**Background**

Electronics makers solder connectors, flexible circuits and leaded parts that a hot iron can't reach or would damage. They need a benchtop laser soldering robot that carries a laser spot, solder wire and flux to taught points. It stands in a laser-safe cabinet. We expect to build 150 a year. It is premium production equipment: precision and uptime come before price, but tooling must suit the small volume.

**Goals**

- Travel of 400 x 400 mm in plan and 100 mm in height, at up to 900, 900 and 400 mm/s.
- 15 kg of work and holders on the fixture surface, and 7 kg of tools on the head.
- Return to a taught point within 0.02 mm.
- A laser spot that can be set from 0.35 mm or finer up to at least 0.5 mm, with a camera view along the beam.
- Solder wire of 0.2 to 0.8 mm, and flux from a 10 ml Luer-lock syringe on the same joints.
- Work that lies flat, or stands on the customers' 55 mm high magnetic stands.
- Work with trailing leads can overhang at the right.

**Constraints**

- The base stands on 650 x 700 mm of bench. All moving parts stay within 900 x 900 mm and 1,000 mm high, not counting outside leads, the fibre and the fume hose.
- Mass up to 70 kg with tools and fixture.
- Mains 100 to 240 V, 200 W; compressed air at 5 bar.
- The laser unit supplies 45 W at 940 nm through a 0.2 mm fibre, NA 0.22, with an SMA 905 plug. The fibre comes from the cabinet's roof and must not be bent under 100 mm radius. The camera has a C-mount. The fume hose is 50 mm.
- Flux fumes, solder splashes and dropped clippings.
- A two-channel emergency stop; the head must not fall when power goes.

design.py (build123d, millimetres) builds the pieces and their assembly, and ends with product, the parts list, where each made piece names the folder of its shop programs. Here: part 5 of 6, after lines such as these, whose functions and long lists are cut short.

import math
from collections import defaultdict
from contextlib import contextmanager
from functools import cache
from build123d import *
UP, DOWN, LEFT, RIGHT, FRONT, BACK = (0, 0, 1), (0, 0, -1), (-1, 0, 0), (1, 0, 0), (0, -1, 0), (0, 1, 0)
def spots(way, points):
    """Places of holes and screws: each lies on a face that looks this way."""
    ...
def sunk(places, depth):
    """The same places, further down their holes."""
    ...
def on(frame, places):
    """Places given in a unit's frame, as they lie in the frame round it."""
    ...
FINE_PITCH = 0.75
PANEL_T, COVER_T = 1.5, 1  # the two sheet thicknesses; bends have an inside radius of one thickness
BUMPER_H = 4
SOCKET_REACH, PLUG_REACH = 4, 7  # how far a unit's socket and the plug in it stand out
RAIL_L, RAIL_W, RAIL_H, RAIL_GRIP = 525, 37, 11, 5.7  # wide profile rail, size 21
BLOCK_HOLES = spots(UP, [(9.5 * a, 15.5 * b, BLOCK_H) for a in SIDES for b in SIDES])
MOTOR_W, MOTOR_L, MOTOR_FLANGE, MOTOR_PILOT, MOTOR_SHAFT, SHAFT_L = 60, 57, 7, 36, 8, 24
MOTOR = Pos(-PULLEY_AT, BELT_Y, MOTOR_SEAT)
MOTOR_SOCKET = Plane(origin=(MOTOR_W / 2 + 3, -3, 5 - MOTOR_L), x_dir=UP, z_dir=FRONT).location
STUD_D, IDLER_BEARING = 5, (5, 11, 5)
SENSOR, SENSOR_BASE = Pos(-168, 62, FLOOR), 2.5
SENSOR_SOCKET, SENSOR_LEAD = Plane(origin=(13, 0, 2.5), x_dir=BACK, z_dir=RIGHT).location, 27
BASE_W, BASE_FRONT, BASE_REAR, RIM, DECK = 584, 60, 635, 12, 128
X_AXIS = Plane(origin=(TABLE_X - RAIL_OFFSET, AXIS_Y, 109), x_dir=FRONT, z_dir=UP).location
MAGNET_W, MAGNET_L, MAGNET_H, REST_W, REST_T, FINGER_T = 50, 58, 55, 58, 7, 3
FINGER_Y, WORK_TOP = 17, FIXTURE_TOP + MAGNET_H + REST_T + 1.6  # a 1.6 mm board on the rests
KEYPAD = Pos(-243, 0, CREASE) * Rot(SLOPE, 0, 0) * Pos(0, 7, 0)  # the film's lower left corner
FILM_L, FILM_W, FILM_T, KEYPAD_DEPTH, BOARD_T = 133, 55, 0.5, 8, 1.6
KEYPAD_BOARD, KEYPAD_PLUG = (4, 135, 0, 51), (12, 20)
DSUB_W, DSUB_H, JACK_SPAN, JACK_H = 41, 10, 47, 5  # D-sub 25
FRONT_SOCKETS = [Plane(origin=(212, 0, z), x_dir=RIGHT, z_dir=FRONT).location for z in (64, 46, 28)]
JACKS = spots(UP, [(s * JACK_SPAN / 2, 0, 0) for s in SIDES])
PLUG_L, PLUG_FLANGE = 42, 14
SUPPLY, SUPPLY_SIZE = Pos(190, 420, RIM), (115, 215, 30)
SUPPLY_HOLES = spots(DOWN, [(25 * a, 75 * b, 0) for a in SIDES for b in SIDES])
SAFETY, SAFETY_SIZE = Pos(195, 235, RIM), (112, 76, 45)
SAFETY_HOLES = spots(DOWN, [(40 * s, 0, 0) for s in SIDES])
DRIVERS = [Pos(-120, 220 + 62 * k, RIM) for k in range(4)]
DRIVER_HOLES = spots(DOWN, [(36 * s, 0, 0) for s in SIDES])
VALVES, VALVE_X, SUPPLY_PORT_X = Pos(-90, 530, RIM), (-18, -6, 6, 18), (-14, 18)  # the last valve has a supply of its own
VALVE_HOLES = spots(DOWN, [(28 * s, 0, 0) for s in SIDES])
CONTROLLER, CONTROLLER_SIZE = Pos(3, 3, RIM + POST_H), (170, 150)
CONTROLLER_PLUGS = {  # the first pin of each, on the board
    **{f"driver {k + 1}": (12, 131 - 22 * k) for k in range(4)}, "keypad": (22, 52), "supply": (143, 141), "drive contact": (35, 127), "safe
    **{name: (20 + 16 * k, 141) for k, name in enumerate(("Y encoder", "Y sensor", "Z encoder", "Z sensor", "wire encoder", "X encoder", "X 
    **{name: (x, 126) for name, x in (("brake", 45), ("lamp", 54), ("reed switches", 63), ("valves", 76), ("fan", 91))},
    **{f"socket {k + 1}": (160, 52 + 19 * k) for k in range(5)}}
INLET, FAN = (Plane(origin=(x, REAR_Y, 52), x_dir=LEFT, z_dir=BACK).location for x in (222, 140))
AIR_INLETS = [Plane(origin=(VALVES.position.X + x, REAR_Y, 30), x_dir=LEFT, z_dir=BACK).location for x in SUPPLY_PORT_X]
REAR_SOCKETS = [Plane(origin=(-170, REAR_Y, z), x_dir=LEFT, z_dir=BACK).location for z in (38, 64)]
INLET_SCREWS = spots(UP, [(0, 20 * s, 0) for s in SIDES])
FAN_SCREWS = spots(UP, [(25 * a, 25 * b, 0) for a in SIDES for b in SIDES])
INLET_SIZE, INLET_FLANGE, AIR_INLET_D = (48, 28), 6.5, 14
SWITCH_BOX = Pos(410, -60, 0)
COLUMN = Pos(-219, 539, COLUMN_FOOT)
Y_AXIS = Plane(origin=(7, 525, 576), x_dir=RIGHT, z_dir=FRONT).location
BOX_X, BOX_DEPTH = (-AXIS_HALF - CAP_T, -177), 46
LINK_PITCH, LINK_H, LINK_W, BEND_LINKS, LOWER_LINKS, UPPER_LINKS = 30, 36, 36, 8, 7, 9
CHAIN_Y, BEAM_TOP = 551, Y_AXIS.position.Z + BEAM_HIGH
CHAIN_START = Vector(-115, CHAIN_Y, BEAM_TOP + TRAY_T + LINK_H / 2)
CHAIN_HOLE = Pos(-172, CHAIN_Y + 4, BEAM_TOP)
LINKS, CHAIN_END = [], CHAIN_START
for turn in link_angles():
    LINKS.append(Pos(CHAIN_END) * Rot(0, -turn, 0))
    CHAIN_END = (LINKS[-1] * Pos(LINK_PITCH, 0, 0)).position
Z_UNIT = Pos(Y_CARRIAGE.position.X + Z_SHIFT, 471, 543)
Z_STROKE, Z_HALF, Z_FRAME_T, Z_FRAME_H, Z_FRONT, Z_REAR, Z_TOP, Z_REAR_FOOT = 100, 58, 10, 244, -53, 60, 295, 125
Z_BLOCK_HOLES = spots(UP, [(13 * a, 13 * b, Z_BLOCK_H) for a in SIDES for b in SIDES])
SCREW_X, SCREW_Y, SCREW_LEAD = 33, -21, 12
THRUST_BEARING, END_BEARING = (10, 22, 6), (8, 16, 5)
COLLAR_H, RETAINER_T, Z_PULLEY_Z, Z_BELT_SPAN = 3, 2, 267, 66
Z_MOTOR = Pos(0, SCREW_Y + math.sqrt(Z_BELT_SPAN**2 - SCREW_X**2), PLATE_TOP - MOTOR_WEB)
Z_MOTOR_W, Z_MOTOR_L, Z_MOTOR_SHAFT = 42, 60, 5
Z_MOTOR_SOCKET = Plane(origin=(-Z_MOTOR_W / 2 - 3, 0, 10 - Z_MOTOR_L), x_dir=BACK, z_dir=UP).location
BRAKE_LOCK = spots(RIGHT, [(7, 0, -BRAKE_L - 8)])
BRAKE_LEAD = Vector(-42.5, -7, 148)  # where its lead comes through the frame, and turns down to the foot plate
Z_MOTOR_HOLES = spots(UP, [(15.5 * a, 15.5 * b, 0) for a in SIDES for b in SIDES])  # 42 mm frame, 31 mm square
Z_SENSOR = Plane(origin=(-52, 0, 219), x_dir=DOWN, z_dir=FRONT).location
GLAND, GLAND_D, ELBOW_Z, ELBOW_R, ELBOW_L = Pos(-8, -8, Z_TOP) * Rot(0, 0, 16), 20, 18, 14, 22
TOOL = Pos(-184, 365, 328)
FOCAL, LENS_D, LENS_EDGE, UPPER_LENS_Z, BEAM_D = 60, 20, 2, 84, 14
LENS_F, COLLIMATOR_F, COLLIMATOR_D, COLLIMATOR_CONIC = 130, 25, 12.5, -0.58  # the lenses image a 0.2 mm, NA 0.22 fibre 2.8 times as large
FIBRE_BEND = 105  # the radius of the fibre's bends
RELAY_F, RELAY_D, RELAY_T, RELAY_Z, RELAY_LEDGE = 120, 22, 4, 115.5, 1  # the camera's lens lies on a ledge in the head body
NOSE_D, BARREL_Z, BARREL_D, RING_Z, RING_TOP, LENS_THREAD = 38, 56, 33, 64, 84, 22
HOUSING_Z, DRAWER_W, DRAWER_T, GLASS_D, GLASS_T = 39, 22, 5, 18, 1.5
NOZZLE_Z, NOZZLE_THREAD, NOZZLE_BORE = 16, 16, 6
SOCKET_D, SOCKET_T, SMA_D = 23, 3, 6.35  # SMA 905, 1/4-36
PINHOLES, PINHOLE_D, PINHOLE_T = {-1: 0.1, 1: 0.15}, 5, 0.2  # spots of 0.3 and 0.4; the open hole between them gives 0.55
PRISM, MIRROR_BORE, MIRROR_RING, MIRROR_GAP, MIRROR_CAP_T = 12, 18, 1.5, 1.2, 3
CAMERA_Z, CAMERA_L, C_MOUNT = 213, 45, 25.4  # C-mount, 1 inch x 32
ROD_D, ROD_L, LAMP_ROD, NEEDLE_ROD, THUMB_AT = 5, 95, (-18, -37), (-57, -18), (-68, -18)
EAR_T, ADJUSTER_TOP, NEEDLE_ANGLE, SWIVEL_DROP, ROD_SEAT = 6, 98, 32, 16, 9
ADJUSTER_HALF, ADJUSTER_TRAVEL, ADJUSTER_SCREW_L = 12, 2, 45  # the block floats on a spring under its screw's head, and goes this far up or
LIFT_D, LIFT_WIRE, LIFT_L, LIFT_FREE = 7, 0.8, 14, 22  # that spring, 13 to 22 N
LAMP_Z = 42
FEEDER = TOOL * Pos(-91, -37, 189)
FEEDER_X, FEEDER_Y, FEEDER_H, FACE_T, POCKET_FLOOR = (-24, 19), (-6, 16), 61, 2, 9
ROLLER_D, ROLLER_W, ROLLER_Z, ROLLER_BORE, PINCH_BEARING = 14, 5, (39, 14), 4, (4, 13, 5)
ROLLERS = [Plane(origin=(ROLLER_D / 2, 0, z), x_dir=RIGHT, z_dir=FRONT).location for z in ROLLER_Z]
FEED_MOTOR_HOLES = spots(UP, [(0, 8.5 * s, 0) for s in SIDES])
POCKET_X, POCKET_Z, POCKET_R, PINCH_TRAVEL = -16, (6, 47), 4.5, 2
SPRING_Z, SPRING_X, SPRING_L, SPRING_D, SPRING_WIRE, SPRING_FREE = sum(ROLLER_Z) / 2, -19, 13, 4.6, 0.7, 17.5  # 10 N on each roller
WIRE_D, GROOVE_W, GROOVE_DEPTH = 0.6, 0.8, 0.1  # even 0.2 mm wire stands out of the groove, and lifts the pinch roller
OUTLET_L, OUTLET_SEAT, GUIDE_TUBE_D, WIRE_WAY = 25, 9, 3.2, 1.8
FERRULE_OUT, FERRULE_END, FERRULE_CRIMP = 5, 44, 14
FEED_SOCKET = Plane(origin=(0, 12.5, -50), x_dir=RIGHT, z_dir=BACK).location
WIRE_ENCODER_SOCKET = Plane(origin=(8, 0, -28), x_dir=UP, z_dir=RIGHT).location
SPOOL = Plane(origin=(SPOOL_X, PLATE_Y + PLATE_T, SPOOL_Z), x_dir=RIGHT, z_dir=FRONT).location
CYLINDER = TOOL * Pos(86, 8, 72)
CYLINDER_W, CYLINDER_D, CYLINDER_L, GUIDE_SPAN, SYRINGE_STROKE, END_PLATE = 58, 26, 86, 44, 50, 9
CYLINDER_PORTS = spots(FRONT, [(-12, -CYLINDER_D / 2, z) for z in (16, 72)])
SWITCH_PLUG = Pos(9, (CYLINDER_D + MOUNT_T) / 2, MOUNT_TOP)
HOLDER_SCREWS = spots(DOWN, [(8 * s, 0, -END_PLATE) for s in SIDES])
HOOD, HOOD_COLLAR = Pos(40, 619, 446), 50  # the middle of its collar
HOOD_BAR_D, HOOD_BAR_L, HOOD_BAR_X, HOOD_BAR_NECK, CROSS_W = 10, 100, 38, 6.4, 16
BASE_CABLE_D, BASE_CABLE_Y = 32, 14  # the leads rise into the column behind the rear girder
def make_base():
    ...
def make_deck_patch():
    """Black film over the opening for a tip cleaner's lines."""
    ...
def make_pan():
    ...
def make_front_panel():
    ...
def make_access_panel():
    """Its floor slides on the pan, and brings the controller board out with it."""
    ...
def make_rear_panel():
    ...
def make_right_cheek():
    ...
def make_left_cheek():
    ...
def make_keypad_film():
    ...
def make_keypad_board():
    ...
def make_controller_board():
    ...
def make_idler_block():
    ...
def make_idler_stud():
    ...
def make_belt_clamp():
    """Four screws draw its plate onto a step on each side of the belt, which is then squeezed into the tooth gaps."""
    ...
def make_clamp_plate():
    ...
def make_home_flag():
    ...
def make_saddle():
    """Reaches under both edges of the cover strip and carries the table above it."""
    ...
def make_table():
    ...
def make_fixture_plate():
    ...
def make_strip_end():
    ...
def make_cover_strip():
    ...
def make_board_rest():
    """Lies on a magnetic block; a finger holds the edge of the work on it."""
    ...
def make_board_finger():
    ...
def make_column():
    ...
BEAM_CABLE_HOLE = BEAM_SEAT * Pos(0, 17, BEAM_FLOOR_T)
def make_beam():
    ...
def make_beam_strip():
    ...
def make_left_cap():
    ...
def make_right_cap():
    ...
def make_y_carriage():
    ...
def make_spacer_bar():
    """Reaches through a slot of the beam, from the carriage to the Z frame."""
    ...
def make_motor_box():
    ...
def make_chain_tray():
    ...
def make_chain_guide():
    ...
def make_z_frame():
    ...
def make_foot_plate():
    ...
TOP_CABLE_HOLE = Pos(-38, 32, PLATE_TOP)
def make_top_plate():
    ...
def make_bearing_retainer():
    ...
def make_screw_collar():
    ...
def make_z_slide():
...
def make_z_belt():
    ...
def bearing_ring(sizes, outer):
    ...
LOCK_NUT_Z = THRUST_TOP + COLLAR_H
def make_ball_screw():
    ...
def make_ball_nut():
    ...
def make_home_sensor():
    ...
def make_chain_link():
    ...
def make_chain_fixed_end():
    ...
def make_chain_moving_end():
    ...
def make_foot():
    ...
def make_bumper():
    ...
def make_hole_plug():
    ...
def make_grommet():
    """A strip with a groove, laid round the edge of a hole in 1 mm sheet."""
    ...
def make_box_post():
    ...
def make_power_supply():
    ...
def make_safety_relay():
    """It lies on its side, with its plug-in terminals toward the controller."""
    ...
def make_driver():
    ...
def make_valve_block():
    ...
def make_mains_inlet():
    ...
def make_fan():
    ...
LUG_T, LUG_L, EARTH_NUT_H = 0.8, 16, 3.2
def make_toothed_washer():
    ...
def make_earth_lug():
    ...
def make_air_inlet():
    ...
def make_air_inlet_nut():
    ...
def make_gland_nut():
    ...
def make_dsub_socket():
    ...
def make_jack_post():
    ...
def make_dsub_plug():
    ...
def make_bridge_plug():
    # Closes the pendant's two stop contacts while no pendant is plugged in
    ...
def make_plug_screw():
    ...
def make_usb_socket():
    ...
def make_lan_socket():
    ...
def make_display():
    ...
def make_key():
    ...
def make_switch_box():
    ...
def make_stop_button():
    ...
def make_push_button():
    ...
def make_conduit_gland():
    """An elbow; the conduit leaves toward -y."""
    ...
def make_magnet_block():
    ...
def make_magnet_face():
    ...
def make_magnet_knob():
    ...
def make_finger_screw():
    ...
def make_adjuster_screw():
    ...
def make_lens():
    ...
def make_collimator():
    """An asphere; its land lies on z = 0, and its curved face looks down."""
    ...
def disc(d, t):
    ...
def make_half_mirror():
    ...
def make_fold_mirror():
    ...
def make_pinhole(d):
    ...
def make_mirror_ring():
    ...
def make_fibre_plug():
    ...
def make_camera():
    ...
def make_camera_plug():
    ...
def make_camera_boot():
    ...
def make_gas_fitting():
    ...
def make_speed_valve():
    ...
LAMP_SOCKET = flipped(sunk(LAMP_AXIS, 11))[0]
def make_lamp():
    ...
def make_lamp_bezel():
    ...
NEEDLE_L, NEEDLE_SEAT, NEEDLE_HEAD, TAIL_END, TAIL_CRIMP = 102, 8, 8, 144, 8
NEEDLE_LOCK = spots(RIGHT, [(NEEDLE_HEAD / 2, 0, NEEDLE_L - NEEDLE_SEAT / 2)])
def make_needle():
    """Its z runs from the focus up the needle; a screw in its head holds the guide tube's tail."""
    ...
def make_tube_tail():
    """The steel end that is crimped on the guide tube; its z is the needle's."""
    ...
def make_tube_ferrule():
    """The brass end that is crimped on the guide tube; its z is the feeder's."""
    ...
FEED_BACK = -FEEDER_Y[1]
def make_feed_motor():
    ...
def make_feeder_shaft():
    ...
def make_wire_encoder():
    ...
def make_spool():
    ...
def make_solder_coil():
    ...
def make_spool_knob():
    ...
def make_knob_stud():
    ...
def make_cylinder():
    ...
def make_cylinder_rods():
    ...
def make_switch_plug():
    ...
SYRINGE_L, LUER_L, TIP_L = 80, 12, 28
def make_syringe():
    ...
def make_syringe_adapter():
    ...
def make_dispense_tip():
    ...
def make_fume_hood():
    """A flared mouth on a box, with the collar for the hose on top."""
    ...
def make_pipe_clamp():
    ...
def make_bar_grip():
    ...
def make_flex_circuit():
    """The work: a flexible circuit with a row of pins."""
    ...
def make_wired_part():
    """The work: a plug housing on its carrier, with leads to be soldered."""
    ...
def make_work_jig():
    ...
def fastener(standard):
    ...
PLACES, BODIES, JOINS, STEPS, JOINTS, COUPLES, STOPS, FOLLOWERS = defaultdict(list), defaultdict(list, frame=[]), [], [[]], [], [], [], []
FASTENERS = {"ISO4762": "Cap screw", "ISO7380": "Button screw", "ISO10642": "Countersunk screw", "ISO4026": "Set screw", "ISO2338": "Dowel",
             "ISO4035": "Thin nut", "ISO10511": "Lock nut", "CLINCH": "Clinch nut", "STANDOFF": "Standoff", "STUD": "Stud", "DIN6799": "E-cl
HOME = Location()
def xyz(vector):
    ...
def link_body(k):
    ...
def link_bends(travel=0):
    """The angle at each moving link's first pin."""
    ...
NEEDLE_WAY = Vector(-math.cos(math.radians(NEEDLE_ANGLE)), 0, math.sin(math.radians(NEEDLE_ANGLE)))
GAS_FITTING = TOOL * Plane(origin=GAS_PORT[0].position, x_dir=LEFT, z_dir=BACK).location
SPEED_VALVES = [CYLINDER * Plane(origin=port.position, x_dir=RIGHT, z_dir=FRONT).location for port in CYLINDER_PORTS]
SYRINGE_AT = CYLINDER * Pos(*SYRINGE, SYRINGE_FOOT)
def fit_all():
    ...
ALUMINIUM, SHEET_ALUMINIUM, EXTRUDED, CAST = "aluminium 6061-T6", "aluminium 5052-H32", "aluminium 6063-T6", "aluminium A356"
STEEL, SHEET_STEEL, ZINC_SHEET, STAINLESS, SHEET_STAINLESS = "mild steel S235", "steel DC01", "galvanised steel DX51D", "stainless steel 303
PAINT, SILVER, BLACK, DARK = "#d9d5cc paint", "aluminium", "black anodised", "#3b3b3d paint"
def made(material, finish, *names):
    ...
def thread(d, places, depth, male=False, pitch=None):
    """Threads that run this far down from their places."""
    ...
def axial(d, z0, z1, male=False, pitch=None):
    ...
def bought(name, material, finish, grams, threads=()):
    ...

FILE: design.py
def piece_list():
    pieces = {
        **made(CAST, PAINT, "Base"),
        **made(SHEET_STEEL, PAINT, "Front panel", "Access panel", "Motor box", "Z cover", "Z rear cover"),
        **made(ZINC_SHEET, "zinc steel", "Pan", "Rear panel", "Home flag", "Clamp plate", "Bearing retainer"),
        **made(SHEET_STEEL, "black paint", "Chain guide", "Chain shelf"),
        **made(SHEET_ALUMINIUM, DARK, "Lower camera cover", "Upper camera cover"),
        **made(SHEET_ALUMINIUM, PAINT, "Cover strip"),
        **made("PA12", PAINT, "Left cheek", "Right cheek"),
        **made("PET", "black plastic", "Deck patch"),
        **made("PET", "#3a3a3c plastic", "Keypad film"),
        **made("FR4", "green plastic", "Keypad board", "Controller board"),
        **made(EXTRUDED, "#cfc8bc anodised", "Column", "Beam", "Beam strip"),
        **made(ALUMINIUM, PAINT, "Strip end", "Left cap", "Right cap"),
        **made(ALUMINIUM, SILVER, "Idler block", "Belt clamp", "Saddle", "Table", "Board rest", "Y carriage", "Spacer bar", "Z frame", "Foot plate", "Top plate", "Z slide", "Nut block", "Tool spacer",
               "Tool plate", "Feeder body", "Feeder bar", "Pinch slide", "Wire outlet", "Spool arm", "Spool spindle", "Cylinder mount", "Syringe holder", "Cross clamp", "Rod clamp", "Shutter"),
        **made(ALUMINIUM, BLACK, "Chain tray", "Head bracket", "Head body", "Lens barrel", "Lens spacer", "Lens ring", "Glass housing", "Glass drawer", "Nozzle", "Fibre block", "Camera tube",
               "Accessory ring", "Needle adjuster", "Mirror cap"),
        **made(STEEL, "blackened steel", "Fixture plate"),
        **made(STAINLESS, "stainless steel", "Idler stud", "Screw collar", "Fibre socket", "Holder rod", "Needle swivel", "Feed roller", "Pinch pin", "Hood rod", "Hood bar"),
        **made(SHEET_STAINLESS, "stainless steel", "Board finger", "Feeder face"),
        **made("spring steel", "steel", "Pinch spring", "Adjuster spring"),
    }
    for name, threads in {
        "Lens barrel": axial(LENS_THREAD, BARREL_Z, FOCAL + 0.5, False, FINE_PITCH), "Lens ring": axial(LENS_THREAD, BARREL_Z + 0.5, FOCAL, True, FINE_PITCH),
        "Glass housing": axial(NOZZLE_THREAD, HOUSING_Z, HOUSING_Z + 6, False, FINE_PITCH), "Nozzle": axial(NOZZLE_THREAD, HOUSING_Z + 1.6, HOUSING_Z + 4.5, True, FINE_PITCH),
        "Feeder body": axial(6, 0, POCKET_Z[0]), "Wire outlet": axial(6, 2, POCKET_Z[0] - 0.5, True),
    }.items():
        pieces[name]["threads"] = threads
    steel, black, white = ("steel C45", "steel"), ("PA6", "black plastic"), ("PP", "white plastic")
    guide, z_guide = f"wide linear guide HRW21, {RAIL_L} mm rail with two blocks", "linear guide SSR15, 226 mm rail with two blocks"
    motor, z_motor = "five-phase stepper motor 60 mm 24 V 2.4 A 1.15 N m with encoder", "five-phase stepper motor 42 mm 24 V 1.8 A 0.5 N m with encoder"
    brake = "permanent-magnet brake 24 V 8 W 0.4 N m, bore 6, shut without current"
    screw, chain, magnet = "ball screw 12 x 12 with flanged nut, ends machined", "cable chain 27 x 31, pitch 30", "magnet base 800 N, switchable"
    gear_motor, encoder, cylinder = "stepper gear motor 25 mm 24 V 0.35 A 1:18", "rotary encoder 16 mm 5 V 0.1 W", "guided air cylinder 12 x 50 with reed switches"
    camera, lamp, solder = "CCD camera 12 V 1.5 W, C-mount, with its plug", "LED spot lamp 24 V 1 W", "spool of flux-cored solder wire 0.6 mm, 500 g"
    syringe, knob, box = "flux syringe 10 ml with air adapter and tip", "star knob 39 with stud M6", "switch box with two-channel emergency stop and start button 24 V"
    pieces |= {
        "Rail": bought(guide, *steel, 1500), "Guide block": bought(guide, *steel, 250, thread(5, BLOCK_HOLES, 7)),
        "Z rail": bought(z_guide, *steel, 270), "Z block": bought(z_guide, *steel, 150, thread(4, Z_BLOCK_HOLES, 8)),
        "Motor": bought(motor, "steel C45", "black paint", 600), "Rotor": bought(motor, *steel, 200), "Encoder": bought(motor, *black, 30),
        "Z motor": bought(z_motor, "steel C45", "black paint", 380, thread(3, Z_MOTOR_HOLES, 5.5)), "Z rotor": bought(z_motor, *steel, 110),
        "Z brake": bought(brake, *steel, 150), "Brake armature": bought(brake, *steel, 20, thread(3, BRAKE_LOCK, 4)), "Z encoder": bought(z_motor, *black, 30),
        "Pulley": bought("timing pulley S3M 20 teeth, bore 8", ALUMINIUM, SILVER, 12, thread(4, PULLEY_LOCK, 4)),
        "Z motor pulley": bought("timing pulley S3M 20 teeth, bore 5", ALUMINIUM, SILVER, 14, thread(4, PULLEY_LOCK, 5.5)),
        "Idler": bought("toothed idler pulley S3M 20 teeth, bore 11", ALUMINIUM, SILVER, 7),
        "Belt": bought("timing belt S3M 984 x 12", "rubber CR", "black rubber", 24), "Z belt": bought("timing belt S3M 192 x 12", "rubber CR", "black rubber", 5),
        **{f"Bearing {number} {ring} ring": {"bought": f"BEARING {number}"} for number in (624, 685, 688) for ring in ("inner", "outer")},
        **{f"Bearing 7900 {ring} ring": bought("angular contact ball bearing 7900, 10 x 22 x 6", *steel, grams) for ring, grams in (("inner", 3), ("outer", 7))},
        "Ball screw": bought(screw, *steel, 234, axial(10, LOCK_NUT_Z - 2, Z_PULLEY_Z, True, 1)), "Ball nut": bought(screw, *steel, 110),
        "Home sensor": bought("slotted photo sensor 5 V 0.1 W", *black, 2),
        "Bumper": {"bought": f"FOOT 10x{BUMPER_H}"}, "Foot": bought("rubber foot 26 x 10.5 with steel washer", "rubber NBR", "black rubber", 6),
        "Hole plug": bought("ribbed hole plug 19", "PA6", "light grey plastic", 0.8), "Grommet": bought("edge grommet 24 for 1 mm sheet", "rubber CR", "black rubber", 0.5),
        "Box post": bought("hexagon spacer M4 x 45", "brass C360", "nickel", 15, axial(4, -5, 0, True) + axial(4, BOX_DEPTH - COVER_T - 10, BOX_DEPTH - COVER_T)),
        "Chain link": bought(chain, "PA6-GF30", "#1d1d1f plastic", 12), "Chain fixed end": bought(chain, "PA6-GF30", "#1d1d1f plastic", 12), "Chain moving end": bought(chain, "PA6-GF30", "#1d1d1f plastic", 9),
        "Power supply": bought("enclosed power supply 100-240 V to 24 V 8.8 A 200 W, with terminal cover", ALUMINIUM, SILVER, 660, thread(4, SUPPLY_HOLES, 6)),
        "Safety relay": bought("two-channel safety relay 24 V 4 W, monitored reset, two instant and two 0.5 s delayed contacts 8 A", "PA6", "yellow plastic", 350, thread(4, SAFETY_HOLES, 6)),
        "Driver": bought("stepper driver 24 V, set from 0.35 to 2.4 A per phase", ALUMINIUM, "black paint", 80, thread(3, DRIVER_HOLES, 6)),
        "Valve block": bought("manifold with four 3/2 solenoid valves 24 V 0.4 W, the second normally open", ALUMINIUM, SILVER, 190, thread(3, VALVE_HOLES, 7)),
        "Mains inlet": bought("IEC C14 inlet 250 V 4 A with two-pole switch, fuse and filter", *black, 85, thread(3, sunk(INLET_SCREWS, PANEL_T), INLET_FLANGE)),
        "Fan": bought("fan 60 x 15 24 V 1.4 W", *black, 30, thread(4, sunk(FAN_SCREWS, PANEL_T), 15)),
        "Toothed washer": bought("toothed lock washer DIN 6797 M4", "spring steel", "zinc steel", 0.2), "Earth lug": bought("ring lug M4 for 1.5 mm2", "copper", "tin", 0.9),
        "Air inlet": bought("bulkhead push-in union 6 mm", "brass C360", "nickel", 28, axial(AIR_INLET_D, -18, 0, True, 1)),
        "Air inlet nut": bought("lock nut M14 x 1", "brass C360", "nickel", 3, axial(AIR_INLET_D, 0, 4, False, 1)),
        "Conduit gland": bought("conduit elbow M20 x 1.5", *black, 6, axial(GLAND_D, -8, 0, True, 1.5)), "Gland nut": bought("lock nut M20 x 1.5", *black, 1.3, axial(GLAND_D, 0, 4, False, 1.5)),
        "D-sub socket": bought("D-sub 25 socket", "PBT-GF30", "steel", 14, thread(3, sunk(JACKS, PANEL_T), 4)),
        "Jack post": bought("D-sub jack post M3, M2.5 inside", "brass C360", "nickel", 1, axial(3, -6, 0, True) + axial(2.5, 0.4, JACK_H)),
        "D-sub plug": bought("D-sub 25 plug in a metal hood", "zinc", "nickel", 60), "Plug screw": bought("knurled D-sub lock screw M2.5", "brass C360", "nickel", 7, axial(2.5, -12.5, -7, True)),
        "Bridge plug": bought("D-sub 25 shorting plug", "zinc", "nickel", 30),
        "USB socket": bought("USB A socket", "PBT-GF30", "steel", 2), "LAN socket": bought("RJ45 socket with magnetics", "PBT-GF30", "steel", 6),
        "Display": bought("seven-segment LED display, three digits", "PC", "#141414 plastic", 2.5), "Key": bought("tactile switch 6 x 6 with square cap", "ABS", "#8b8b8d plastic", 0.7),
        "Switch box": bought(box, "ABS", "light grey plastic", 330), "Stop button": bought(box, "ABS", "red plastic", 20), "Start button": bought(box, "ABS", "green plastic", 7),
        "Magnet block": bought(magnet, "steel with a ferrite magnet", "#3c2f63 paint", 1000, axial(8, MAGNET_H - 11, MAGNET_H)), "Magnet face": bought(magnet, ALUMINIUM, "#d8431f paint", 6), "Magnet knob": bought(magnet, *black, 4),
        "Finger screw": bought("knurled thumb screw M4 x 9", STAINLESS, "stainless steel", 9, axial(4, -9, 0, True)),
        "Adjuster screw": bought(f"knurled thumb screw M4 x {ADJUSTER_SCREW_L}", STAINLESS, "stainless steel", 12, axial(4, -ADJUSTER_SCREW_L, 0, True)),
        "Lens": bought(f"plano-convex lens 20, f {LENS_F}, coated for 940 nm", "glass", "clear", 1.8), "Relay lens": bought(f"achromatic lens {RELAY_D}, f {RELAY_F}", "glass", "clear", 4),
        "Collimator": bought(f"aspheric lens {COLLIMATOR_D}, f {COLLIMATOR_F}, coated for 940 nm", "glass", "clear", 0.8),
        **{f"Pinhole {round(1000 * d)}": bought(f"high-power pinhole {d} in a gilded copper disc {PINHOLE_D}", "copper", "brass", 0.04) for d in PINHOLES.values()},
        "Mirror ring": {"bought": f"ORING {MIRROR_BORE}x{MIRROR_RING}"},
        "Cover glass": bought("cover glass 18 x 1.5", "glass", "clear", 1), "Half mirror": bought("dichroic mirror 24 x 18 x 2", "glass", "clear", 2.2), "Fold mirror": bought(f"right-angle prism mirror {PRISM}, coated for 940 nm", "glass", "chrome", 2.2),
        "Fibre plug": bought("SMA 905 fibre plug", STAINLESS, "stainless steel", 20, axial(SMA_D, SOCKET_T + 2, SOCKET_H, False, 25.4 / 36)),
        "Camera": bought(camera, ALUMINIUM, "black paint", 55, axial(C_MOUNT, 0, 6, False, 25.4 / 32)), "Camera plug": bought(camera, "zinc", "nickel", 16), "Camera boot": bought(camera, "rubber CR", "black rubber", 2.5),
        "Gas fitting": bought("push-in throttle elbow M3, 4 mm tube", "brass C360", "nickel", 6, axial(3, -3.5, 0, True)),
        "Speed valve": bought("push-in speed valve M5, 4 mm tube", "PBT-GF30", "white plastic", 4, axial(5, -3.5, 0, True)),
        "Lamp": bought(lamp, ALUMINIUM, BLACK, 16), "Lamp bezel": bought(lamp, ALUMINIUM, SILVER, 5), "Needle": bought("solder guide needle 0.7", "stainless steel 304", "stainless steel", 7, thread(2.5, NEEDLE_LOCK, (NEEDLE_HEAD - GUIDE_TUBE_D) / 2)),
        "Tube ferrule": bought("brass end of the solder guide tube", "brass C360", "brass", 4), "Tube tail": bought("steel end of the solder guide tube", "stainless steel 304", "stainless steel", 1.5),
        "Feed motor": bought(gear_motor, *steel, 95, thread(3, sunk(FEED_MOTOR_HOLES, -FEED_BACK), 6.5)), "Feed motor shaft": bought(gear_motor, *steel, 2.5),
        "Wire encoder": bought(encoder, ALUMINIUM, "black paint", 10, axial(ENCODER_BUSH, FEED_BACK, FEED_BACK + 6.5, True, FINE_PITCH)), "Wire encoder shaft": bought(encoder, *steel, 2.5),
        "Spool": bought(solder, *white, 28), "Solder coil": bought(solder, "tin", "steel", 400),
        "Spool knob": bought(knob, *black, 24), "Knob stud": bought(knob, "steel C45", "zinc steel", 19, axial(6, -11, 0, True)),
        "Cylinder": bought(cylinder, ALUMINIUM, SILVER, 270, thread(5, CYLINDER_PORTS, 5)), "Cylinder rods": bought(cylinder, *steel, 115, thread(4, HOLDER_SCREWS, END_PLATE - 1)),
        "Switch plug": bought("round plug 4-pole with stud M6", "brass C360", "nickel", 12, axial(6, -6, 0, True)),
        "Syringe": bought(syringe, *white, 8), "Syringe adapter": bought(syringe, "PP", "#d8261c plastic", 20), "Dispense tip": bought(syringe, "PP", "#b9a27a plastic", 0.3),
        "Fume hood": bought("extraction hood 200 x 70 with collar 50", "ABS", "black plastic", 190),
        "Pipe clamp": bought("pipe clamp 50 with boss M8", "stainless steel 304", "stainless steel", 85, thread(8, spots(RIGHT, [(HOOD_BAR_X, 0, 0)]), 10)),
        "Bar grip": bought("push-on grip for a 10 mm bar", "rubber NBR", "light grey rubber", 7),
        "Flex circuit": bought("flexible circuit, the work", "PET", "#8a2f10 plastic", 5) | {"prop": True}, "Work jig": bought("carrier of the work", ALUMINIUM, "#1f5fd0 paint", 105) | {"prop": True},
        "Wired part": bought("plug housing with leads, the work", *black, 40) | {"prop": True},
    }
    for kind, word in FASTENERS.items():
        pieces |= {name: {"bought": kind + name[len(word):]} for name in PLACES if name.rsplit(" ", 1)[0] == word}
    return pieces


# ==== Cables and tubes
LEAD, TUBE, BUNDLE_PITCH = "black rubber", "#c9cdc6 plastic", 4.2


def run(body, points, place=HOME):
    return [(body, (place * Pos(point)).position) for point in points]


def beside(way, offset):
    """The same way, at a distance across its first stretch."""
    stretches = [(b - a).normalized() for (_, a), (_, b) in zip(way, way[1:])]
    offset, shifted = Vector(offset), [(way[0][0], way[0][1] + Vector(offset))]
    for (body, point), u, v in zip(way[1:], stretches, stretches[1:] + stretches[-1:]):
        offset -= u * (offset.dot(u + v) / u.dot(u + v))
        shifted.append((body, point + offset))
    return shifted


def cable(d, finish, way, radius=0):
    """A cable along these corners, which are rounded."""
    points = [point for _, point in way]
    stretches = [b - a for a, b in zip(points, points[1:])]
    cuts = [0] + [max(radius, 4 * d) * math.tan(math.radians(u.get_angle(v)) / 2) for u, v in zip(stretches, stretches[1:])] + [0]
    room = [min(1, 0.98 * u.length / max(a + b, 0.01)) for u, a, b in zip(stretches, cuts, cuts[1:])]
    through = [(way[0][0], points[0], stretches[0])]
    for (body, point), u, v, cut, a, b in zip(way[1:], stretches, stretches[1:], cuts[1:], room, room[1:]):
        cut *= min(a, b)
        through += [(body, point - u.normalized() * cut, u), (body, point + v.normalized() * cut, v)] if cut > 1 else [(body, point, u + v)]
    through.append((way[-1][0], points[-1], stretches[-1]))
    return {"d": d, "finish": finish, "through": [[body, xyz(point), xyz(heading.normalized())] for body, point, heading in through]}


def from_plug(name, z, *points):
    """Up from a plug of the controller to this height, and on."""
    x, y, top = (CONTROLLER * Pos(*CONTROLLER_PLUGS[name], BOARD_T)).position
    return run("frame", [(x, y, top), (x, y, z), *points])


def from_driver(k, z, *points):
    return run("frame", [(-39, 0, 14.5), (-58, 0, 14.5), (-76, 18, z - RIM)], DRIVERS[k]) + run("frame", points)


def to_socket(body, place, lead=12):
    """Straight into the plug of a unit."""
    return run(body, [(0, 0, PLUG_REACH + lead), (0, 0, PLUG_REACH)], place)


def to_sensor(place):
    return run("frame", [(SENSOR_LEAD + 1, 0, -30)], place) + to_socket("frame", place * SENSOR_SOCKET, 8)


def base_cables():
    # The leads of the controller board are long enough for its drawer to come out; they are drawn without that slack
    inlet, lugs, terminals = INLET.position + Vector(0, -45, 0), PLACES["Earth lug"], SUPPLY * Pos(0, SUPPLY_SIZE[1] / 2 - 2, 14)
    cables = [cable(2.4, colour, run("frame", [inlet + Vector(x, 0, 6), inlet + Vector(x, -18, 6)]) + run("frame", [(to, 16, 0), (to, 0, 0)], terminals))
              for colour, x, to in (("brown plastic", 6, 36), ("blue plastic", -6, 26))]
    cables += [cable(2.4, "green plastic", run("frame", [inlet + Vector(-16, 0, -8), inlet + Vector(-16, -14, -8)]) + run("frame", [(LUG_L + 22, 0, 3), (LUG_L, 0, 1.9)], lugs[0])),
               cable(2.4, "green plastic", run("frame", [(LUG_L, 0, 1.9), (LUG_L + 12, 0, 2.5)], lugs[1]) + run("frame", [(16, 18, 0), (16, 0, 0)], terminals))]
    for colour, x, shift in (("red plastic", -30, 0), ("black plastic", -18, 5.08)):
        way = [(body, point + Vector(shift, 2.5, 0)) for body, point in from_plug("supply", 62, (112, 230, 62), (112, 548, 30))]
        cables.append(cable(2.6, colour, way + run("frame", [(x, 22, 0), (x, 0, 0)], terminals)))
    face = 2 - SAFETY_SIZE[0] / 2
    for shift, z in ((0, 36), (-5.08, 28)):  # to the safety relay's delayed contact, and back
        way = [(body, point + Vector(shift, -2.5, 0)) for body, point in from_plug("drive contact", 66, (38, 190, 66))]
        cables.append(cable(2.6, "red plastic", way + run("frame", [(face - 50, SAFETY_SIZE[1] / 2 - 8, z), (face, SAFETY_SIZE[1] / 2 - 8, z)], SAFETY)))
    cables.append(cable(5, "grey plastic", from_plug("safety relay", 70, (90, 175, 70)) + run("frame", [(face - 45, 8 - SAFETY_SIZE[1] / 2, 22), (face, 8 - SAFETY_SIZE[1] / 2, 22)], SAFETY)))
    for k, driver in enumerate(DRIVERS):
        cables.append(cable(5, "grey plastic", from_plug(f"driver {4 - k}", 62 + 2 * k, (-20 - 6 * k, 170, 62)) + run("frame", [(70, 0, 14.5), (39, 0, 14.5)], driver)))
    cables.append(cable(5, "grey plastic", from_plug("keypad", 60, (-120, 45, 60)) + run("frame", [(*KEYPAD_PLUG, -32), (*KEYPAD_PLUG, -KEYPAD_DEPTH - BOARD_T)], KEYPAD)))
    for k, place in enumerate(FRONT_SOCKETS + REAR_SOCKETS):
        x, y, z = place.position
        between = [(185 + 7 * k, 60 + 19 * k, 76)] if y < 1 else [(120, 200, 74 + k), (x + 5 * (k - 3), 400, 74 + k), (x + 5 * (k - 3), 450, 44), (x + 5 * (k - 3), 510, 44)]
        cables.append(cable(4, "grey plastic", from_plug(f"socket {k + 1}", 76, *between) + run("frame", [(0, 0, -40), (0, 0, -14)], place)))
    motor, sensor = X_AXIS * MOTOR, X_AXIS * SENSOR
    return cables + [
        cable(3, LEAD, from_plug("fan", 56, (104, 200, 56), (104, 440, 46), (104, 560, 46)) + run("frame", [(28, 10, -36), (28, 10, -PANEL_T - 15)], FAN)),
        cable(4, LEAD, from_plug("valves", 58, (-30, 410, 58)) + run("frame", [(6, -62, 34), (6, -38, 34)], VALVES)),
        *[cable(6, "blue plastic", run("frame", [(0, 0, -18), (0, 0, -26)], place) + run("frame", [(x, 40, 9), (x, 32, 9)], VALVES)) for place, x in zip(AIR_INLETS, SUPPLY_PORT_X)],
        cable(4, LEAD, from_driver(3, 46, (-190, 456, 46), (-20, 456, 44)) + to_socket("frame", motor * MOTOR_SOCKET, 73)),
        cable(3, LEAD, from_plug("X encoder", 54, (80, 220, 40)) + run("frame", [(70, 0, -MOTOR_L - 7), (21, 0, -MOTOR_L - 7)], motor)),
        cable(2, LEAD, from_plug("X sensor", 60, (sensor.position.X, 430, 46)) + run("frame", [(SENSOR_LEAD + 1, 0, -57)], sensor) + to_sensor(sensor))]


def moving_cables():
    """What runs up the column: to the Y axis, and on through chain and conduit to Z and the tools."""
    # The leads are tied to combs on both ends of the chain, which are not drawn
    column, hole, up = COLUMN.position, (Y_AXIS * BEAM_CABLE_HOLE).position, CHAIN_HOLE.position
    way = run("frame", [(column.X, 452, 42), (column.X, column.Y + BASE_CABLE_Y, 42), (hole.X, hole.Y, hole.Z - 40), (hole.X, hole.Y, hole.Z + 20), (up.X, up.Y, hole.Z + 20), (up.X, up.Y, CHAIN_START.Z)])
    way += run("frame", [CHAIN_START]) + [(link_body(k), LINKS[k].position) for k in range(LOWER_LINKS, len(LINKS))] + run("carriage", [CHAIN_END - Vector(14, 0, 0)])
    x, y, z = REAR_CABLE_HOLE[0].position
    way += run("carriage", [(x, CHAIN_Y - Z_UNIT.position.Y, z), (x, y - 8, z)], Z_UNIT)
    in_z = len(way)
    way += run("carriage", [(x, 12, 270)], Z_UNIT) + run("carriage", [(0, 0, -25), (0, 0, ELBOW_Z)], Z_UNIT * GLAND)
    conduit = run("carriage", [(0, -ELBOW_L + 4, ELBOW_Z), (0, -84, ELBOW_Z)], Z_UNIT * GLAND) + run("carriage", [(-141, 384, 730), (-138, 345, 571)])
    way += conduit[1:]

    def line(column, row, end=None):
        return beside(way, (column * BUNDLE_PITCH, 0, row * BUNDLE_PITCH))[:end]

    def to_column(name, z, x):
        return from_plug(name, z, (-60, 190, z), (column.X + x, 330, 62))

    def from_valve(k):
        return run("frame", [(VALVE_X[k], -30, 9), (VALVE_X[k], -102 - 5 * k, 30), (-124, -110 - 5 * k, 32)], VALVES)

    motor, sensor, down = Y_AXIS * MOTOR, Y_AXIS * SENSOR, TOP_CABLE_HOLE.position
    cables = [cable(20, "#1a1a1a plastic", conduit, 60),
              cable(4, LEAD, from_driver(2, 58) + line(-2, 0, 4) + run("frame", [(33, -44, -22), (33, -25, -34)], motor) + to_socket("frame", motor * MOTOR_SOCKET, 15)),
              cable(3, LEAD, to_column("Y encoder", 66, -8) + line(-2, -1, 4) + run("frame", [(26, -42, -26), (26, -26, -36), (26, -26, -MOTOR_L - 10), (42, -12, -MOTOR_L - 7), (36, 0, -MOTOR_L - 7), (21, 0, -MOTOR_L - 7)], motor)),
              cable(2, LEAD, to_column("Y sensor", 68, -8) + line(-2, 1, 4) + run("frame", [(SENSOR_LEAD, -68, -40)], sensor) + to_sensor(sensor))]
    z_motor = Z_UNIT * Z_MOTOR
    lead_x, lead_y, lead_z = BRAKE_LEAD
    for d, head, grid, (dx, dy), tail in (
            (3, from_driver(1, 62), (2, 0), (3, 3), to_socket("carriage", z_motor * Z_MOTOR_SOCKET)),
            (3, to_column("brake", 70, 8), (2, 1), (-3, -3), run("carriage", [(lead_x, 29, lead_z), (lead_x, lead_y, lead_z), (lead_x, lead_y, -13), (SCREW_X - 14, lead_y, -13)], Z_UNIT)),
            (3, to_column("Z encoder", 72, 8), (2, -1), (-3, 3), run("carriage", [(-46, 0, -Z_MOTOR_L - 7), (-21, 0, -Z_MOTOR_L - 7)], z_motor)),
            (2, to_column("Z sensor", 74, 4), (1, 1), (3, -3), run("carriage", [(42, 12, -24), (42, 12, 3), (34, 0, 3)], Z_UNIT * Z_SENSOR) + to_socket("carriage", Z_UNIT * Z_SENSOR * SENSOR_SOCKET, 6))):
        cables.append(cable(d, LEAD, head + line(*grid, in_z) + run("carriage", [(down.X + dx, down.Y + dy, z), (down.X + dx, down.Y + dy, Z_FRAME_H - 6)], Z_UNIT) + tail))
    # The conduit hangs from the housing; from its end each lead runs in a loop that pays out the Z stroke.
    loop = run("slide", [(-137, 340, 540), (-108, 306, 500), (-68, 306, 466), (-40, 334, 448), (-20, 360, 482), (-26, 368, 533), (-61, 372, 617), (-112, 378, 658), (-170, 378, 673), (-227, 368, 661), (-254, 350, 624)])
    front = run("slide", [(-137, 340, 550), (-112, 296, 520), (-74, 296, 490)])
    bow = run("slide", [(-139, 341, 548), (-142, 264, 530), (-153, 264, 478)])
    lamp, feed, sense = TOOL * Pos(*LAMP_ROD, LAMP_Z) * LAMP_SOCKET, *on(FEEDER, ROLLERS)
    tools = (
        (4, LEAD, from_driver(0, 66), (0, 0), loop + to_socket("slide", feed * FEED_SOCKET, 20)),
        (3, LEAD, to_column("wire encoder", 76, 0), (0, 1), beside(loop, (3.5, 0, 0)) + run("slide", [(28, 40, -30)], sense) + to_socket("slide", sense * WIRE_ENCODER_SOCKET, 13)),
        (3, LEAD, to_column("lamp", 78, 0), (0, -1), beside(bow, (4.2, 0, 0)) + run("slide", [(-150, 335, 462), (-150, 335, 391), (-172, 298, 374)]) + to_socket("slide", lamp, 16)),
        (4, LEAD, to_column("reed switches", 80, -4), (1, 0), run("slide", [(-134, 341, 546), (-74, 352, 540), (-50, 366, 575), (-64, 385, 614)]) + run("slide", [(0, 0, 78), (0, 0, 21)], CYLINDER * SWITCH_PLUG)),
        (4, TUBE, from_valve(0), (-1, 0), bow + run("slide", [(-46, 0, 10.5), (-14, 0, 10.5)], SPEED_VALVES[1])),
        (4, TUBE, from_valve(1), (-1, 1), beside(bow, (0, -4.2, 0)) + run("slide", [(-157, 345, 460)]) + run("slide", [(-46, 0, 10.5), (-14, 0, 10.5)], SPEED_VALVES[0])),
        (4, TUBE, from_valve(2), (-1, -1), beside(bow, (0, 4.2, 0)) + run("slide", [(-146, 388, 466)]) + run("slide", [(-38, 0, 8), (-14, 0, 8)], GAS_FITTING)),
        (4, TUBE, from_valve(3), (1, -1), front + run("slide", [(-20, 296, 474), (-20, 328, 516)]) + run("syringe", [(0, 0, SYRINGE_L + 82), (0, 0, SYRINGE_L + 51)], SYRINGE_AT)))
    cables += [cable(d, finish, head + line(*grid) + tail) for d, finish, head, grid, tail in tools]
    spare = [("carriage", point) for _, point in beside(front, (4.5, 0, 0))] + run("carriage", [(-34, 296, 479), (-8, 296, 480)])
    return cables + [cable(4, TUBE, conduit[-1:] + spare, 40)]  # a spare tube, capped


def outer_cables():
    # The wrap and the fume hose go on to the cabinet's roof, and the second plug's cable to the laser unit; they are cut off here
    wrap = run("slide", [(-171, 365, 664), (-165, 358, 692), (-143, 350, 726), (-130, 350, 773), (-113, 355, 857), (-83, 365, 937), (-62, 365, 1000)])
    needle = run("needle", [NEEDLE_WAY * (TAIL_END + 16), NEEDLE_WAY * (TAIL_END - TAIL_CRIMP)], TOOL)
    outlet = run("slide", [(0, 0, FERRULE_CRIMP - FERRULE_END), (0, 0, -FERRULE_END - 20)], FEEDER)
    top, middle = FRONT_SOCKETS[:2]
    return [cable(14, "#6b6d70 plastic", wrap, 150),
            cable(4, LEAD, run("slide", [(0, 0, 57), (0, 0, 110)], TOOL * FIBRE_SOCKET) + run("slide", [(-182, 375, 646)]) + wrap[1:], FIBRE_BEND),  # the fibre
            cable(5, LEAD, run("slide", [(0, 0, CAMERA_Z + CAMERA_L + 57), (0, 0, CAMERA_Z + CAMERA_L + 66)], TOOL) + wrap[1:]),
            cable(GUIDE_TUBE_D, "#e8e8e2 plastic", outlet + run("slide", [(-322, 322, 401), (-380, 318, 384), (-398, 352, 394), (-366, 376, 414)]) + needle, 60),  # guides the wire to the needle; bought with both ends crimped on
            cable(WIRE_D, "steel", run("slide", [(23, 0, 50), (23, -12, 52)], TOOL * SPOOL) + run("slide", [(0, 0, FEEDER_H + 12), (0, 0, -OUTLET_L)], FEEDER), 20),  # solder wire
            cable(3, LEAD, run("slide", [(0, -6, 10), (0, -18, 8)], CYLINDER * SWITCH_PLUG) + run("slide", [(0, -12, CYLINDER_L + 25), (0, -12, CYLINDER_L)], CYLINDER)),  # reed switches
            cable(HOOD_COLLAR, "#161616 plastic", run("frame", [(0, 0, 22), (0, 0, 570)], HOOD)),  # fume hose
            cable(9, LEAD, run("frame", [(0, 0, PLUG_L), (0, -4, 84), (110, -30, 104)], top) + run("frame", [(-62, 0, 25), (-32, 0, 25)], SWITCH_BOX)),
            cable(9, LEAD, run("frame", [(0, 0, PLUG_L), (0, -4, 88), (70, -24, 116), (150, -41, 170)], middle))]


def cable_list():
    return base_cables() + moving_cables() + outer_cables()


def work_cycle():
    def travel(y, **more):
        bends = link_bends(y)
        chain = {link_body(k): bends[k] - bend for k, bend in link_bends().items() if k not in (len(LINKS) - 1, LOWER_LINKS + BEND_LINKS - 1)}
        return {"move": {"Y": y, **chain, **more}, "seconds": 0.25, "steady": True}

    step, low = 2 * LINK_PITCH, round(WORK_TOP - TOOL.position.Z, 1)
    dosing = round(WORK_TOP + 0.5 - (SYRINGE_AT.position.Z - LUER_L - TIP_L - SYRINGE_STROKE), 1)
    return [*[travel(k * step, X=19 * k) for k in range(1, 5)],
            {"move": {"Z": low}, "seconds": 0.6}, {"light": True, "move": {"feed roller": 120}, "seconds": 0.6}, {"light": False, "move": {"Z": low + 25}, "seconds": 0.3}, travel(5 * step),
            {"move": {"Z": low}, "seconds": 0.3}, {"light": True, "move": {"feed roller": 240}, "seconds": 0.6}, {"light": False, "move": {"Z": dosing}, "seconds": 0.3},
            {"move": {"syringe": -SYRINGE_STROKE}, "seconds": 0.4}, {"move": {"syringe": 0, "Z": 0}, "seconds": 0.5}, {"move": {"X": 240}, "seconds": 0.6},
            *[travel(k * step, X=48 * k) for k in range(4, -1, -1)]]


def copies(name, piece):
    return [place * piece for place in PLACES[name]]


if __name__ == "__main__":
    fit_all()
    assembly = Compound(children=[
        *copies("Base", make_base()),  # Base
        *copies("Deck patch", make_deck_patch()),  # Deck patch
        *copies("Guide block", make_guide_block()),  # Guide block
        *copies("Rail", make_rail()),  # Rail
        *copies("Motor", make_motor()),  # Motor
        *copies("Rotor", make_rotor()),  # Rotor
        *copies("Encoder", make_encoder()),  # Encoder
        *copies("Pulley", make_pulley()),  # Pulley
        *copies("Idler block", make_idler_block()),  # Idler block
        *copies("Idler stud", make_idler_stud()),  # Idler stud
        *copies("Idler", make_idler()),  # Idler
        *copies("Bearing 685 inner ring", bearing_ring(IDLER_BEARING, False)),  # Bearing 685 inner ring
        *copies("Bearing 685 outer ring", bearing_ring(IDLER_BEARING, True)),  # Bearing 685 outer ring
        *copies("Home sensor", make_home_sensor()),  # Home sensor
        *copies("Belt", make_belt()),  # Belt
        *copies("Belt clamp", make_belt_clamp()),  # Belt clamp
        *copies("Clamp plate", make_clamp_plate()),  # Clamp plate
        *copies("Saddle", make_saddle()),  # Saddle
        *copies("Home flag", make_home_flag()),  # Home flag
        *copies("Strip end", make_strip_end()),  # Strip end
        *copies("Bumper", make_bumper()),  # Bumper
        *copies("Cover strip", make_cover_strip()),  # Cover strip
        *copies("Table", make_table()),  # Table
        *copies("Column", make_column()),  # Column
        *copies("Beam", make_beam()),  # Beam
        *copies("Hole plug", make_hole_plug()),  # Hole plug
        *copies("Y carriage", make_y_carriage()),  # Y carriage
        *copies("Left cap", make_left_cap()),  # Left cap
        *copies("Right cap", make_right_cap()),  # Right cap
        *copies("Beam strip", make_beam_strip()),  # Beam strip
        *copies("Box post", make_box_post()),  # Box post
        *copies("Motor box", make_motor_box()),  # Motor box
        *copies("Spacer bar", make_spacer_bar()),  # Spacer bar
        *copies("Z frame", make_z_frame()),  # Z frame
        *copies("Z block", make_z_block()),  # Z block
        *copies("Z rail", make_z_rail()),  # Z rail
        *copies("Foot plate", make_foot_plate()),  # Foot plate
        *copies("Bearing 688 inner ring", bearing_ring(END_BEARING, False)),  # Bearing 688 inner ring
        *copies("Bearing 688 outer ring", bearing_ring(END_BEARING, True)),  # Bearing 688 outer ring
        *copies("Z slide", make_z_slide()),  # Z slide
        *copies("Ball screw", make_ball_screw()),  # Ball screw
        *copies("Ball nut", make_ball_nut()),  # Ball nut
        *copies("Nut block", make_nut_block()),  # Nut block
        *copies("Top plate", make_top_plate()),  # Top plate
        *copies("Bearing 7900 inner ring", bearing_ring(THRUST_BEARING, False)),  # Bearing 7900 inner ring
        *copies("Bearing 7900 outer ring", bearing_ring(THRUST_BEARING, True)),  # Bearing 7900 outer ring
        *copies("Bearing retainer", make_bearing_retainer()),  # Bearing retainer
        *copies("Z motor", make_z_motor()),  # Z motor
        *copies("Z rotor", make_z_rotor()),  # Z rotor
        *copies("Z encoder", make_encoder()),  # Z encoder
        *copies("Screw collar", make_screw_collar()),  # Screw collar
        *copies("Z brake", make_z_brake()),  # Z brake
        *copies("Brake armature", make_brake_armature()),  # Brake armature
        *copies("Z motor pulley", make_z_motor_pulley()),  # Z motor pulley
        *copies("Z belt", make_z_belt()),  # Z belt
        *copies("Z cover", make_z_cover()),  # Z cover

        *copies("Conduit gland", make_conduit_gland()),  # Conduit gland
        *copies("Gland nut", make_gland_nut()),  # Gland nut
        *copies("Z rear cover", make_z_rear_cover()),  # Z rear cover
        *copies("Grommet", make_grommet()),  # Grommet
        *copies("Chain shelf", make_chain_shelf()),  # Chain shelf
        *copies("Chain tray", make_chain_tray()),  # Chain tray
        *copies("Chain guide", make_chain_guide()),  # Chain guide
        *copies("Chain fixed end", make_chain_fixed_end()),  # Chain fixed end
        *copies("Chain link", make_chain_link()),  # Chain link
        *copies("Chain moving end", make_chain_moving_end()),  # Chain moving end
        *copies("Tool spacer", make_tool_spacer()),  # Tool spacer
        *copies("Tool plate", make_tool_plate()),  # Tool plate
        *copies("Feeder body", make_feeder_body()),  # Feeder body
        *copies("Feed motor", make_feed_motor()),  # Feed motor
        *copies("Feed motor shaft", make_feeder_shaft()),  # Feed motor shaft
        *copies("Wire encoder", make_wire_encoder()),  # Wire encoder
        *copies("Wire encoder shaft", make_feeder_shaft()),  # Wire encoder shaft
        *copies("Feed roller", make_feed_roller()),  # Feed roller
        *copies("Pinch slide", make_pinch_slide()),  # Pinch slide
        *copies("Pinch pin", make_pinch_pin()),  # Pinch pin
        *copies("Bearing 624 inner ring", bearing_ring(PINCH_BEARING, False)),  # Bearing 624 inner ring
        *copies("Bearing 624 outer ring", bearing_ring(PINCH_BEARING, True)),  # Bearing 624 outer ring
        *copies("Pinch spring", make_pinch_spring()),  # Pinch spring
        *copies("Wire outlet", make_wire_outlet()),  # Wire outlet
        *copies("Tube ferrule", make_tube_ferrule()),  # Tube ferrule
        *copies("Feeder face", make_feeder_face()),  # Feeder face
        *copies("Feeder bar", make_feeder_bar()),  # Feeder bar
        *copies("Spool arm", make_spool_arm()),  # Spool arm
        *copies("Spool spindle", make_spool_spindle()),  # Spool spindle
        *copies("Spool", make_spool()),  # Spool
        *copies("Solder coil", make_solder_coil()),  # Solder coil
        *copies("Spool knob", make_spool_knob()),  # Spool knob
        *copies("Knob stud", make_knob_stud()),  # Knob stud
        *copies("Lens barrel", make_lens_barrel()),  # Lens barrel
        *copies("Lens", make_lens()),  # Lens
        *copies("Lens spacer", make_lens_spacer()),  # Lens spacer
        *copies("Lens ring", make_lens_ring()),  # Lens ring
        *copies("Half mirror", make_half_mirror()),  # Half mirror
        *copies("Accessory ring", make_accessory_ring()),  # Accessory ring
        *copies("Head body", make_head_body()),  # Head body
        *copies("Head bracket", make_head_bracket()),  # Head bracket
        *copies("Fibre block", make_fibre_block()),  # Fibre block
        *copies("Collimator", make_collimator()),  # Collimator
        *copies("Fold mirror", make_fold_mirror()),  # Fold mirror
        *copies("Mirror cap", make_mirror_cap()),  # Mirror cap
        *copies("Mirror ring", make_mirror_ring()),  # Mirror ring
        *copies("Shutter", make_shutter()),  # Shutter
        *copies("Pinhole 100", make_pinhole(PINHOLES[-1])),  # Pinhole 100
        *copies("Pinhole 150", make_pinhole(PINHOLES[1])),  # Pinhole 150
        *copies("Fibre socket", make_fibre_socket()),  # Fibre socket
        *copies("Glass housing", make_glass_housing()),  # Glass housing
        *copies("Glass drawer", make_glass_drawer()),  # Glass drawer
        *copies("Cover glass", disc(GLASS_D, GLASS_T)),  # Cover glass
        *copies("Nozzle", make_nozzle()),  # Nozzle
        *copies("Gas fitting", make_gas_fitting()),  # Gas fitting
        *copies("Camera tube", make_camera_tube()),  # Camera tube
        *copies("Relay lens", disc(RELAY_D, RELAY_T)),  # Relay lens
        *copies("Camera", make_camera()),  # Camera
        *copies("Camera plug", make_camera_plug()),  # Camera plug
        *copies("Camera boot", make_camera_boot()),  # Camera boot
        *copies("Lower camera cover", make_lower_camera_cover()),  # Lower camera cover
        *copies("Upper camera cover", make_upper_camera_cover()),  # Upper camera cover
        *copies("Fibre plug", make_fibre_plug()),  # Fibre plug
        *copies("Needle adjuster", make_needle_adjuster()),  # Needle adjuster
        *copies("Adjuster screw", make_adjuster_screw()),  # Adjuster screw
        *copies("Adjuster spring", make_adjuster_spring()),  # Adjuster spring
        *copies("Rod clamp", make_rod_clamp()),  # Rod clamp
        *copies("Holder rod", make_holder_rod()),  # Holder rod
        *copies("Needle swivel", make_needle_swivel()),  # Needle swivel
        *copies("Needle", make_needle()),  # Needle
        *copies("Tube tail", make_tube_tail()),  # Tube tail
        *copies("Lamp", make_lamp()),  # Lamp
        *copies("Lamp bezel", make_lamp_bezel()),  # Lamp bezel
        *copies("Cylinder mount", make_cylinder_mount()),  # Cylinder mount
        *copies("Switch plug", make_switch_plug()),  # Switch plug
        *copies("Cylinder", make_cylinder()),  # Cylinder
        *copies("Cylinder rods", make_cylinder_rods()),  # Cylinder rods
        *copies("Speed valve", make_speed_valve()),  # Speed valve
        *copies("Syringe holder", make_syringe_holder()),  # Syringe holder
        *copies("Syringe", make_syringe()),  # Syringe
        *copies("Syringe adapter", make_syringe_adapter()),  # Syringe adapter
        *copies("Dispense tip", make_dispense_tip()),  # Dispense tip
        *copies("Hood rod", make_hood_rod()),  # Hood rod
        *copies("Fume hood", make_fume_hood()),  # Fume hood
        *copies("Pipe clamp", make_pipe_clamp()),  # Pipe clamp
        *copies("Hood bar", make_hood_bar()),  # Hood bar
        *copies("Cross clamp", make_cross_clamp()),  # Cross clamp
        *copies("Bar grip", make_bar_grip()),  # Bar grip
        *copies("Pan", make_pan()),  # Pan
        *copies("Toothed washer", make_toothed_washer()),  # Toothed washer
        *copies("Earth lug", make_earth_lug()),  # Earth lug
        *copies("Power supply", make_power_supply()),  # Power supply
        *copies("Safety relay", make_safety_relay()),  # Safety relay
        *copies("Driver", make_driver()),  # Driver
        *copies("Valve block", make_valve_block()),  # Valve block
        *copies("Rear panel", make_rear_panel()),  # Rear panel
        *copies("Mains inlet", make_mains_inlet()),  # Mains inlet
        *copies("Fan", make_fan()),  # Fan
        *copies("Air inlet", make_air_inlet()),  # Air inlet
        *copies("Air inlet nut", make_air_inlet_nut()),  # Air inlet nut
        *copies("D-sub socket", make_dsub_socket()),  # D-sub socket
        *copies("Jack post", make_jack_post()),  # Jack post
        *copies("Foot", make_foot()),  # Foot
        *copies("Front panel", make_front_panel()),  # Front panel
        *copies("Keypad film", make_keypad_film()),  # Keypad film
        *copies("Keypad board", make_keypad_board()),  # Keypad board
        *copies("Display", make_display()),  # Display
        *copies("Key", make_key()),  # Key
        *copies("Left cheek", make_left_cheek()),  # Left cheek
        *copies("Right cheek", make_right_cheek()),  # Right cheek
        *copies("Access panel", make_access_panel()),  # Access panel
        *copies("Controller board", make_controller_board()),  # Controller board
        *copies("USB socket", make_usb_socket()),  # USB socket
        *copies("LAN socket", make_lan_socket()),  # LAN socket
        *copies("D-sub plug", make_dsub_plug()),  # D-sub plug
        *copies("Plug screw", make_plug_screw()),  # Plug screw
        *copies("Bridge plug", make_bridge_plug()),  # Bridge plug
        *copies("Switch box", make_switch_box()),  # Switch box
        *copies("Stop button", make_stop_button()),  # Stop button
        *copies("Start button", make_push_button()),  # Start button
        *copies("Fixture plate", make_fixture_plate()),  # Fixture plate
        *copies("Magnet block", make_magnet_block()),  # Magnet block
        *copies("Magnet face", make_magnet_face()),  # Magnet face
        *copies("Magnet knob", make_magnet_knob()),  # Magnet knob
        *copies("Board rest", make_board_rest()),  # Board rest
        *copies("Board finger", make_board_finger()),  # Board finger
        *copies("Finger screw", make_finger_screw()),  # Finger screw
        *copies("Flex circuit", make_flex_circuit()),  # Flex circuit
        *copies("Work jig", make_work_jig()),  # Work jig
        *copies("Wired part", make_wired_part()),  # Wired part
        *copies("Button screw M3x6", fastener("ISO7380 M3x6")),  # Button screw M3x6
        *copies("Button screw M3x8", fastener("ISO7380 M3x8")),  # Button screw M3x8
        *copies("Button screw M3x10", fastener("ISO7380 M3x10")),  # Button screw M3x10
        *copies("Button screw M4x6", fastener("ISO7380 M4x6")),  # Button screw M4x6
        *copies("Button screw M4x8", fastener("ISO7380 M4x8")),  # Button screw M4x8
        *copies("Button screw M4x10", fastener("ISO7380 M4x10")),  # Button screw M4x10
        *copies("Button screw M4x12", fastener("ISO7380 M4x12")),  # Button screw M4x12
        *copies("Button screw M5x12", fastener("ISO7380 M5x12")),  # Button screw M5x12
        *copies("Cap screw M2.5x4", fastener("ISO4762 M2.5x4")),  # Cap screw M2.5x4
        *copies("Cap screw M2.5x8", fastener("ISO4762 M2.5x8")),  # Cap screw M2.5x8
        *copies("Cap screw M2.5x12", fastener("ISO4762 M2.5x12")),  # Cap screw M2.5x12
        *copies("Cap screw M3x8", fastener("ISO4762 M3x8")),  # Cap screw M3x8
        *copies("Cap screw M3x10", fastener("ISO4762 M3x10")),  # Cap screw M3x10
        *copies("Cap screw M3x16", fastener("ISO4762 M3x16")),  # Cap screw M3x16
        *copies("Cap screw M3x30", fastener("ISO4762 M3x30")),  # Cap screw M3x30
        *copies("Cap screw M4x10", fastener("ISO4762 M4x10")),  # Cap screw M4x10
        *copies("Cap screw M4x12", fastener("ISO4762 M4x12")),  # Cap screw M4x12
        *copies("Cap screw M4x14", fastener("ISO4762 M4x14")),  # Cap screw M4x14
        *copies("Cap screw M4x18", fastener("ISO4762 M4x18")),  # Cap screw M4x18
        *copies("Cap screw M4x20", fastener("ISO4762 M4x20")),  # Cap screw M4x20
        *copies("Cap screw M4x30", fastener("ISO4762 M4x30")),  # Cap screw M4x30
        *copies("Cap screw M5x10", fastener("ISO4762 M5x10")),  # Cap screw M5x10
        *copies("Cap screw M5x16", fastener("ISO4762 M5x16")),  # Cap screw M5x16
        *copies("Cap screw M5x18", fastener("ISO4762 M5x18")),  # Cap screw M5x18
        *copies("Cap screw M5x25", fastener("ISO4762 M5x25")),  # Cap screw M5x25
        *copies("Cap screw M6x16", fastener("ISO4762 M6x16")),  # Cap screw M6x16
        *copies("Cap screw M8x30", fastener("ISO4762 M8x30")),  # Cap screw M8x30
        *copies("Cap screw M8x45", fastener("ISO4762 M8x45")),  # Cap screw M8x45
        *copies("Clinch nut M3", fastener("CLINCH M3")),  # Clinch nut M3
        *copies("Clinch nut M4", fastener("CLINCH M4")),  # Clinch nut M4
        *copies("Countersunk screw M3x12", fastener("ISO10642 M3x12")),  # Countersunk screw M3x12
        *copies("Countersunk screw M4x10", fastener("ISO10642 M4x10")),  # Countersunk screw M4x10
        *copies("Countersunk screw M4x12", fastener("ISO10642 M4x12")),  # Countersunk screw M4x12
        *copies("Countersunk screw M4x14", fastener("ISO10642 M4x14")),  # Countersunk screw M4x14
        *copies("Countersunk screw M4x20", fastener("ISO10642 M4x20")),  # Countersunk screw M4x20
        *copies("Countersunk screw M4x30", fastener("ISO10642 M4x30")),  # Countersunk screw M4x30
        *copies("Countersunk screw M4x35", fastener("ISO10642 M4x35")),  # Countersunk screw M4x35
        *copies("Countersunk screw M5x12", fastener("ISO10642 M5x12")),  # Countersunk screw M5x12
        *copies("Countersunk screw M5x35", fastener("ISO10642 M5x35")),  # Countersunk screw M5x35
        *copies("Countersunk screw M8x16", fastener("ISO10642 M8x16")),  # Countersunk screw M8x16
        *copies("Countersunk screw M8x30", fastener("ISO10642 M8x30")),  # Countersunk screw M8x30
        *copies("Dowel 4x10", fastener("ISO2338 4x10")),  # Dowel 4x10
        *copies("Dowel 4x16", fastener("ISO2338 4x16")),  # Dowel 4x16
        *copies("Dowel 4x20", fastener("ISO2338 4x20")),  # Dowel 4x20
        *copies("Dowel 4x28", fastener("ISO2338 4x28")),  # Dowel 4x28
        *copies("Dowel 6x16", fastener("ISO2338 6x16")),  # Dowel 6x16
        *copies("E-clip 4", fastener("DIN6799 4")),  # E-clip 4
        *copies("Hex nut M4", fastener("ISO4032 M4")),  # Hex nut M4
        *copies("Lock nut M4", fastener("ISO10511 M4")),  # Lock nut M4
        *copies("Set screw M2.5x3", fastener("ISO4026 M2.5x3")),  # Set screw M2.5x3
        *copies("Set screw M2.5x8", fastener("ISO4026 M2.5x8")),  # Set screw M2.5x8
        *copies("Set screw M3x3", fastener("ISO4026 M3x3")),  # Set screw M3x3
        *copies("Set screw M3x4", fastener("ISO4026 M3x4")),  # Set screw M3x4
        *copies("Set screw M3x5", fastener("ISO4026 M3x5")),  # Set screw M3x5
        *copies("Set screw M3x6", fastener("ISO4026 M3x6")),  # Set screw M3x6
        *copies("Set screw M3x8", fastener("ISO4026 M3x8")),  # Set screw M3x8
        *copies("Set screw M4x4", fastener("ISO4026 M4x4")),  # Set screw M4x4
        *copies("Set screw M4x6", fastener("ISO4026 M4x6")),  # Set screw M4x6
        *copies("Set screw M6x5", fastener("ISO4026 M6x5")),  # Set screw M6x5
        *copies("Standoff M3x8", fastener("STANDOFF M3x8")),  # Standoff M3x8
        *copies("Standoff M3x25", fastener("STANDOFF M3x25")),  # Standoff M3x25
        *copies("Stud M4x12", fastener("STUD M4x12")),  # Stud M4x12
        *copies("Thin nut M10x1", fastener("ISO4035 M10x1")),  # Thin nut M10x1
    ])
    product = {
        "name": "Benchtop laser soldering robot",
        "yearly": 150,
        "pieces": piece_list(),
        "bodies": dict(BODIES),
        "joins": JOINS,
        "joints": JOINTS,
        "stops": STOPS,
        "couples": COUPLES,
        "followers": FOLLOWERS,
        "loops": [{"between": [link_body(len(LINKS) - 1), "carriage"], "at": xyz(CHAIN_END), "axis": list(FRONT)}],
        "springs": [{"copy": "Pinch spring-1", "from": ["slide", xyz((FEEDER * Pos(SPRING_X, 0, SPRING_Z)).position)], "to": ["pinch slide", xyz((FEEDER * Pos(SPRING_X + SPRING_L, 0, SPRING_Z)).position)]},
                    {"copy": "Adjuster spring-1", "from": ["slide", xyz((TOOL * Pos(*THUMB_AT, RING_Z + EAR_T)).position)], "to": ["needle", xyz((TOOL * Pos(*THUMB_AT, RING_Z + EAR_T + LIFT_L)).position)]}],
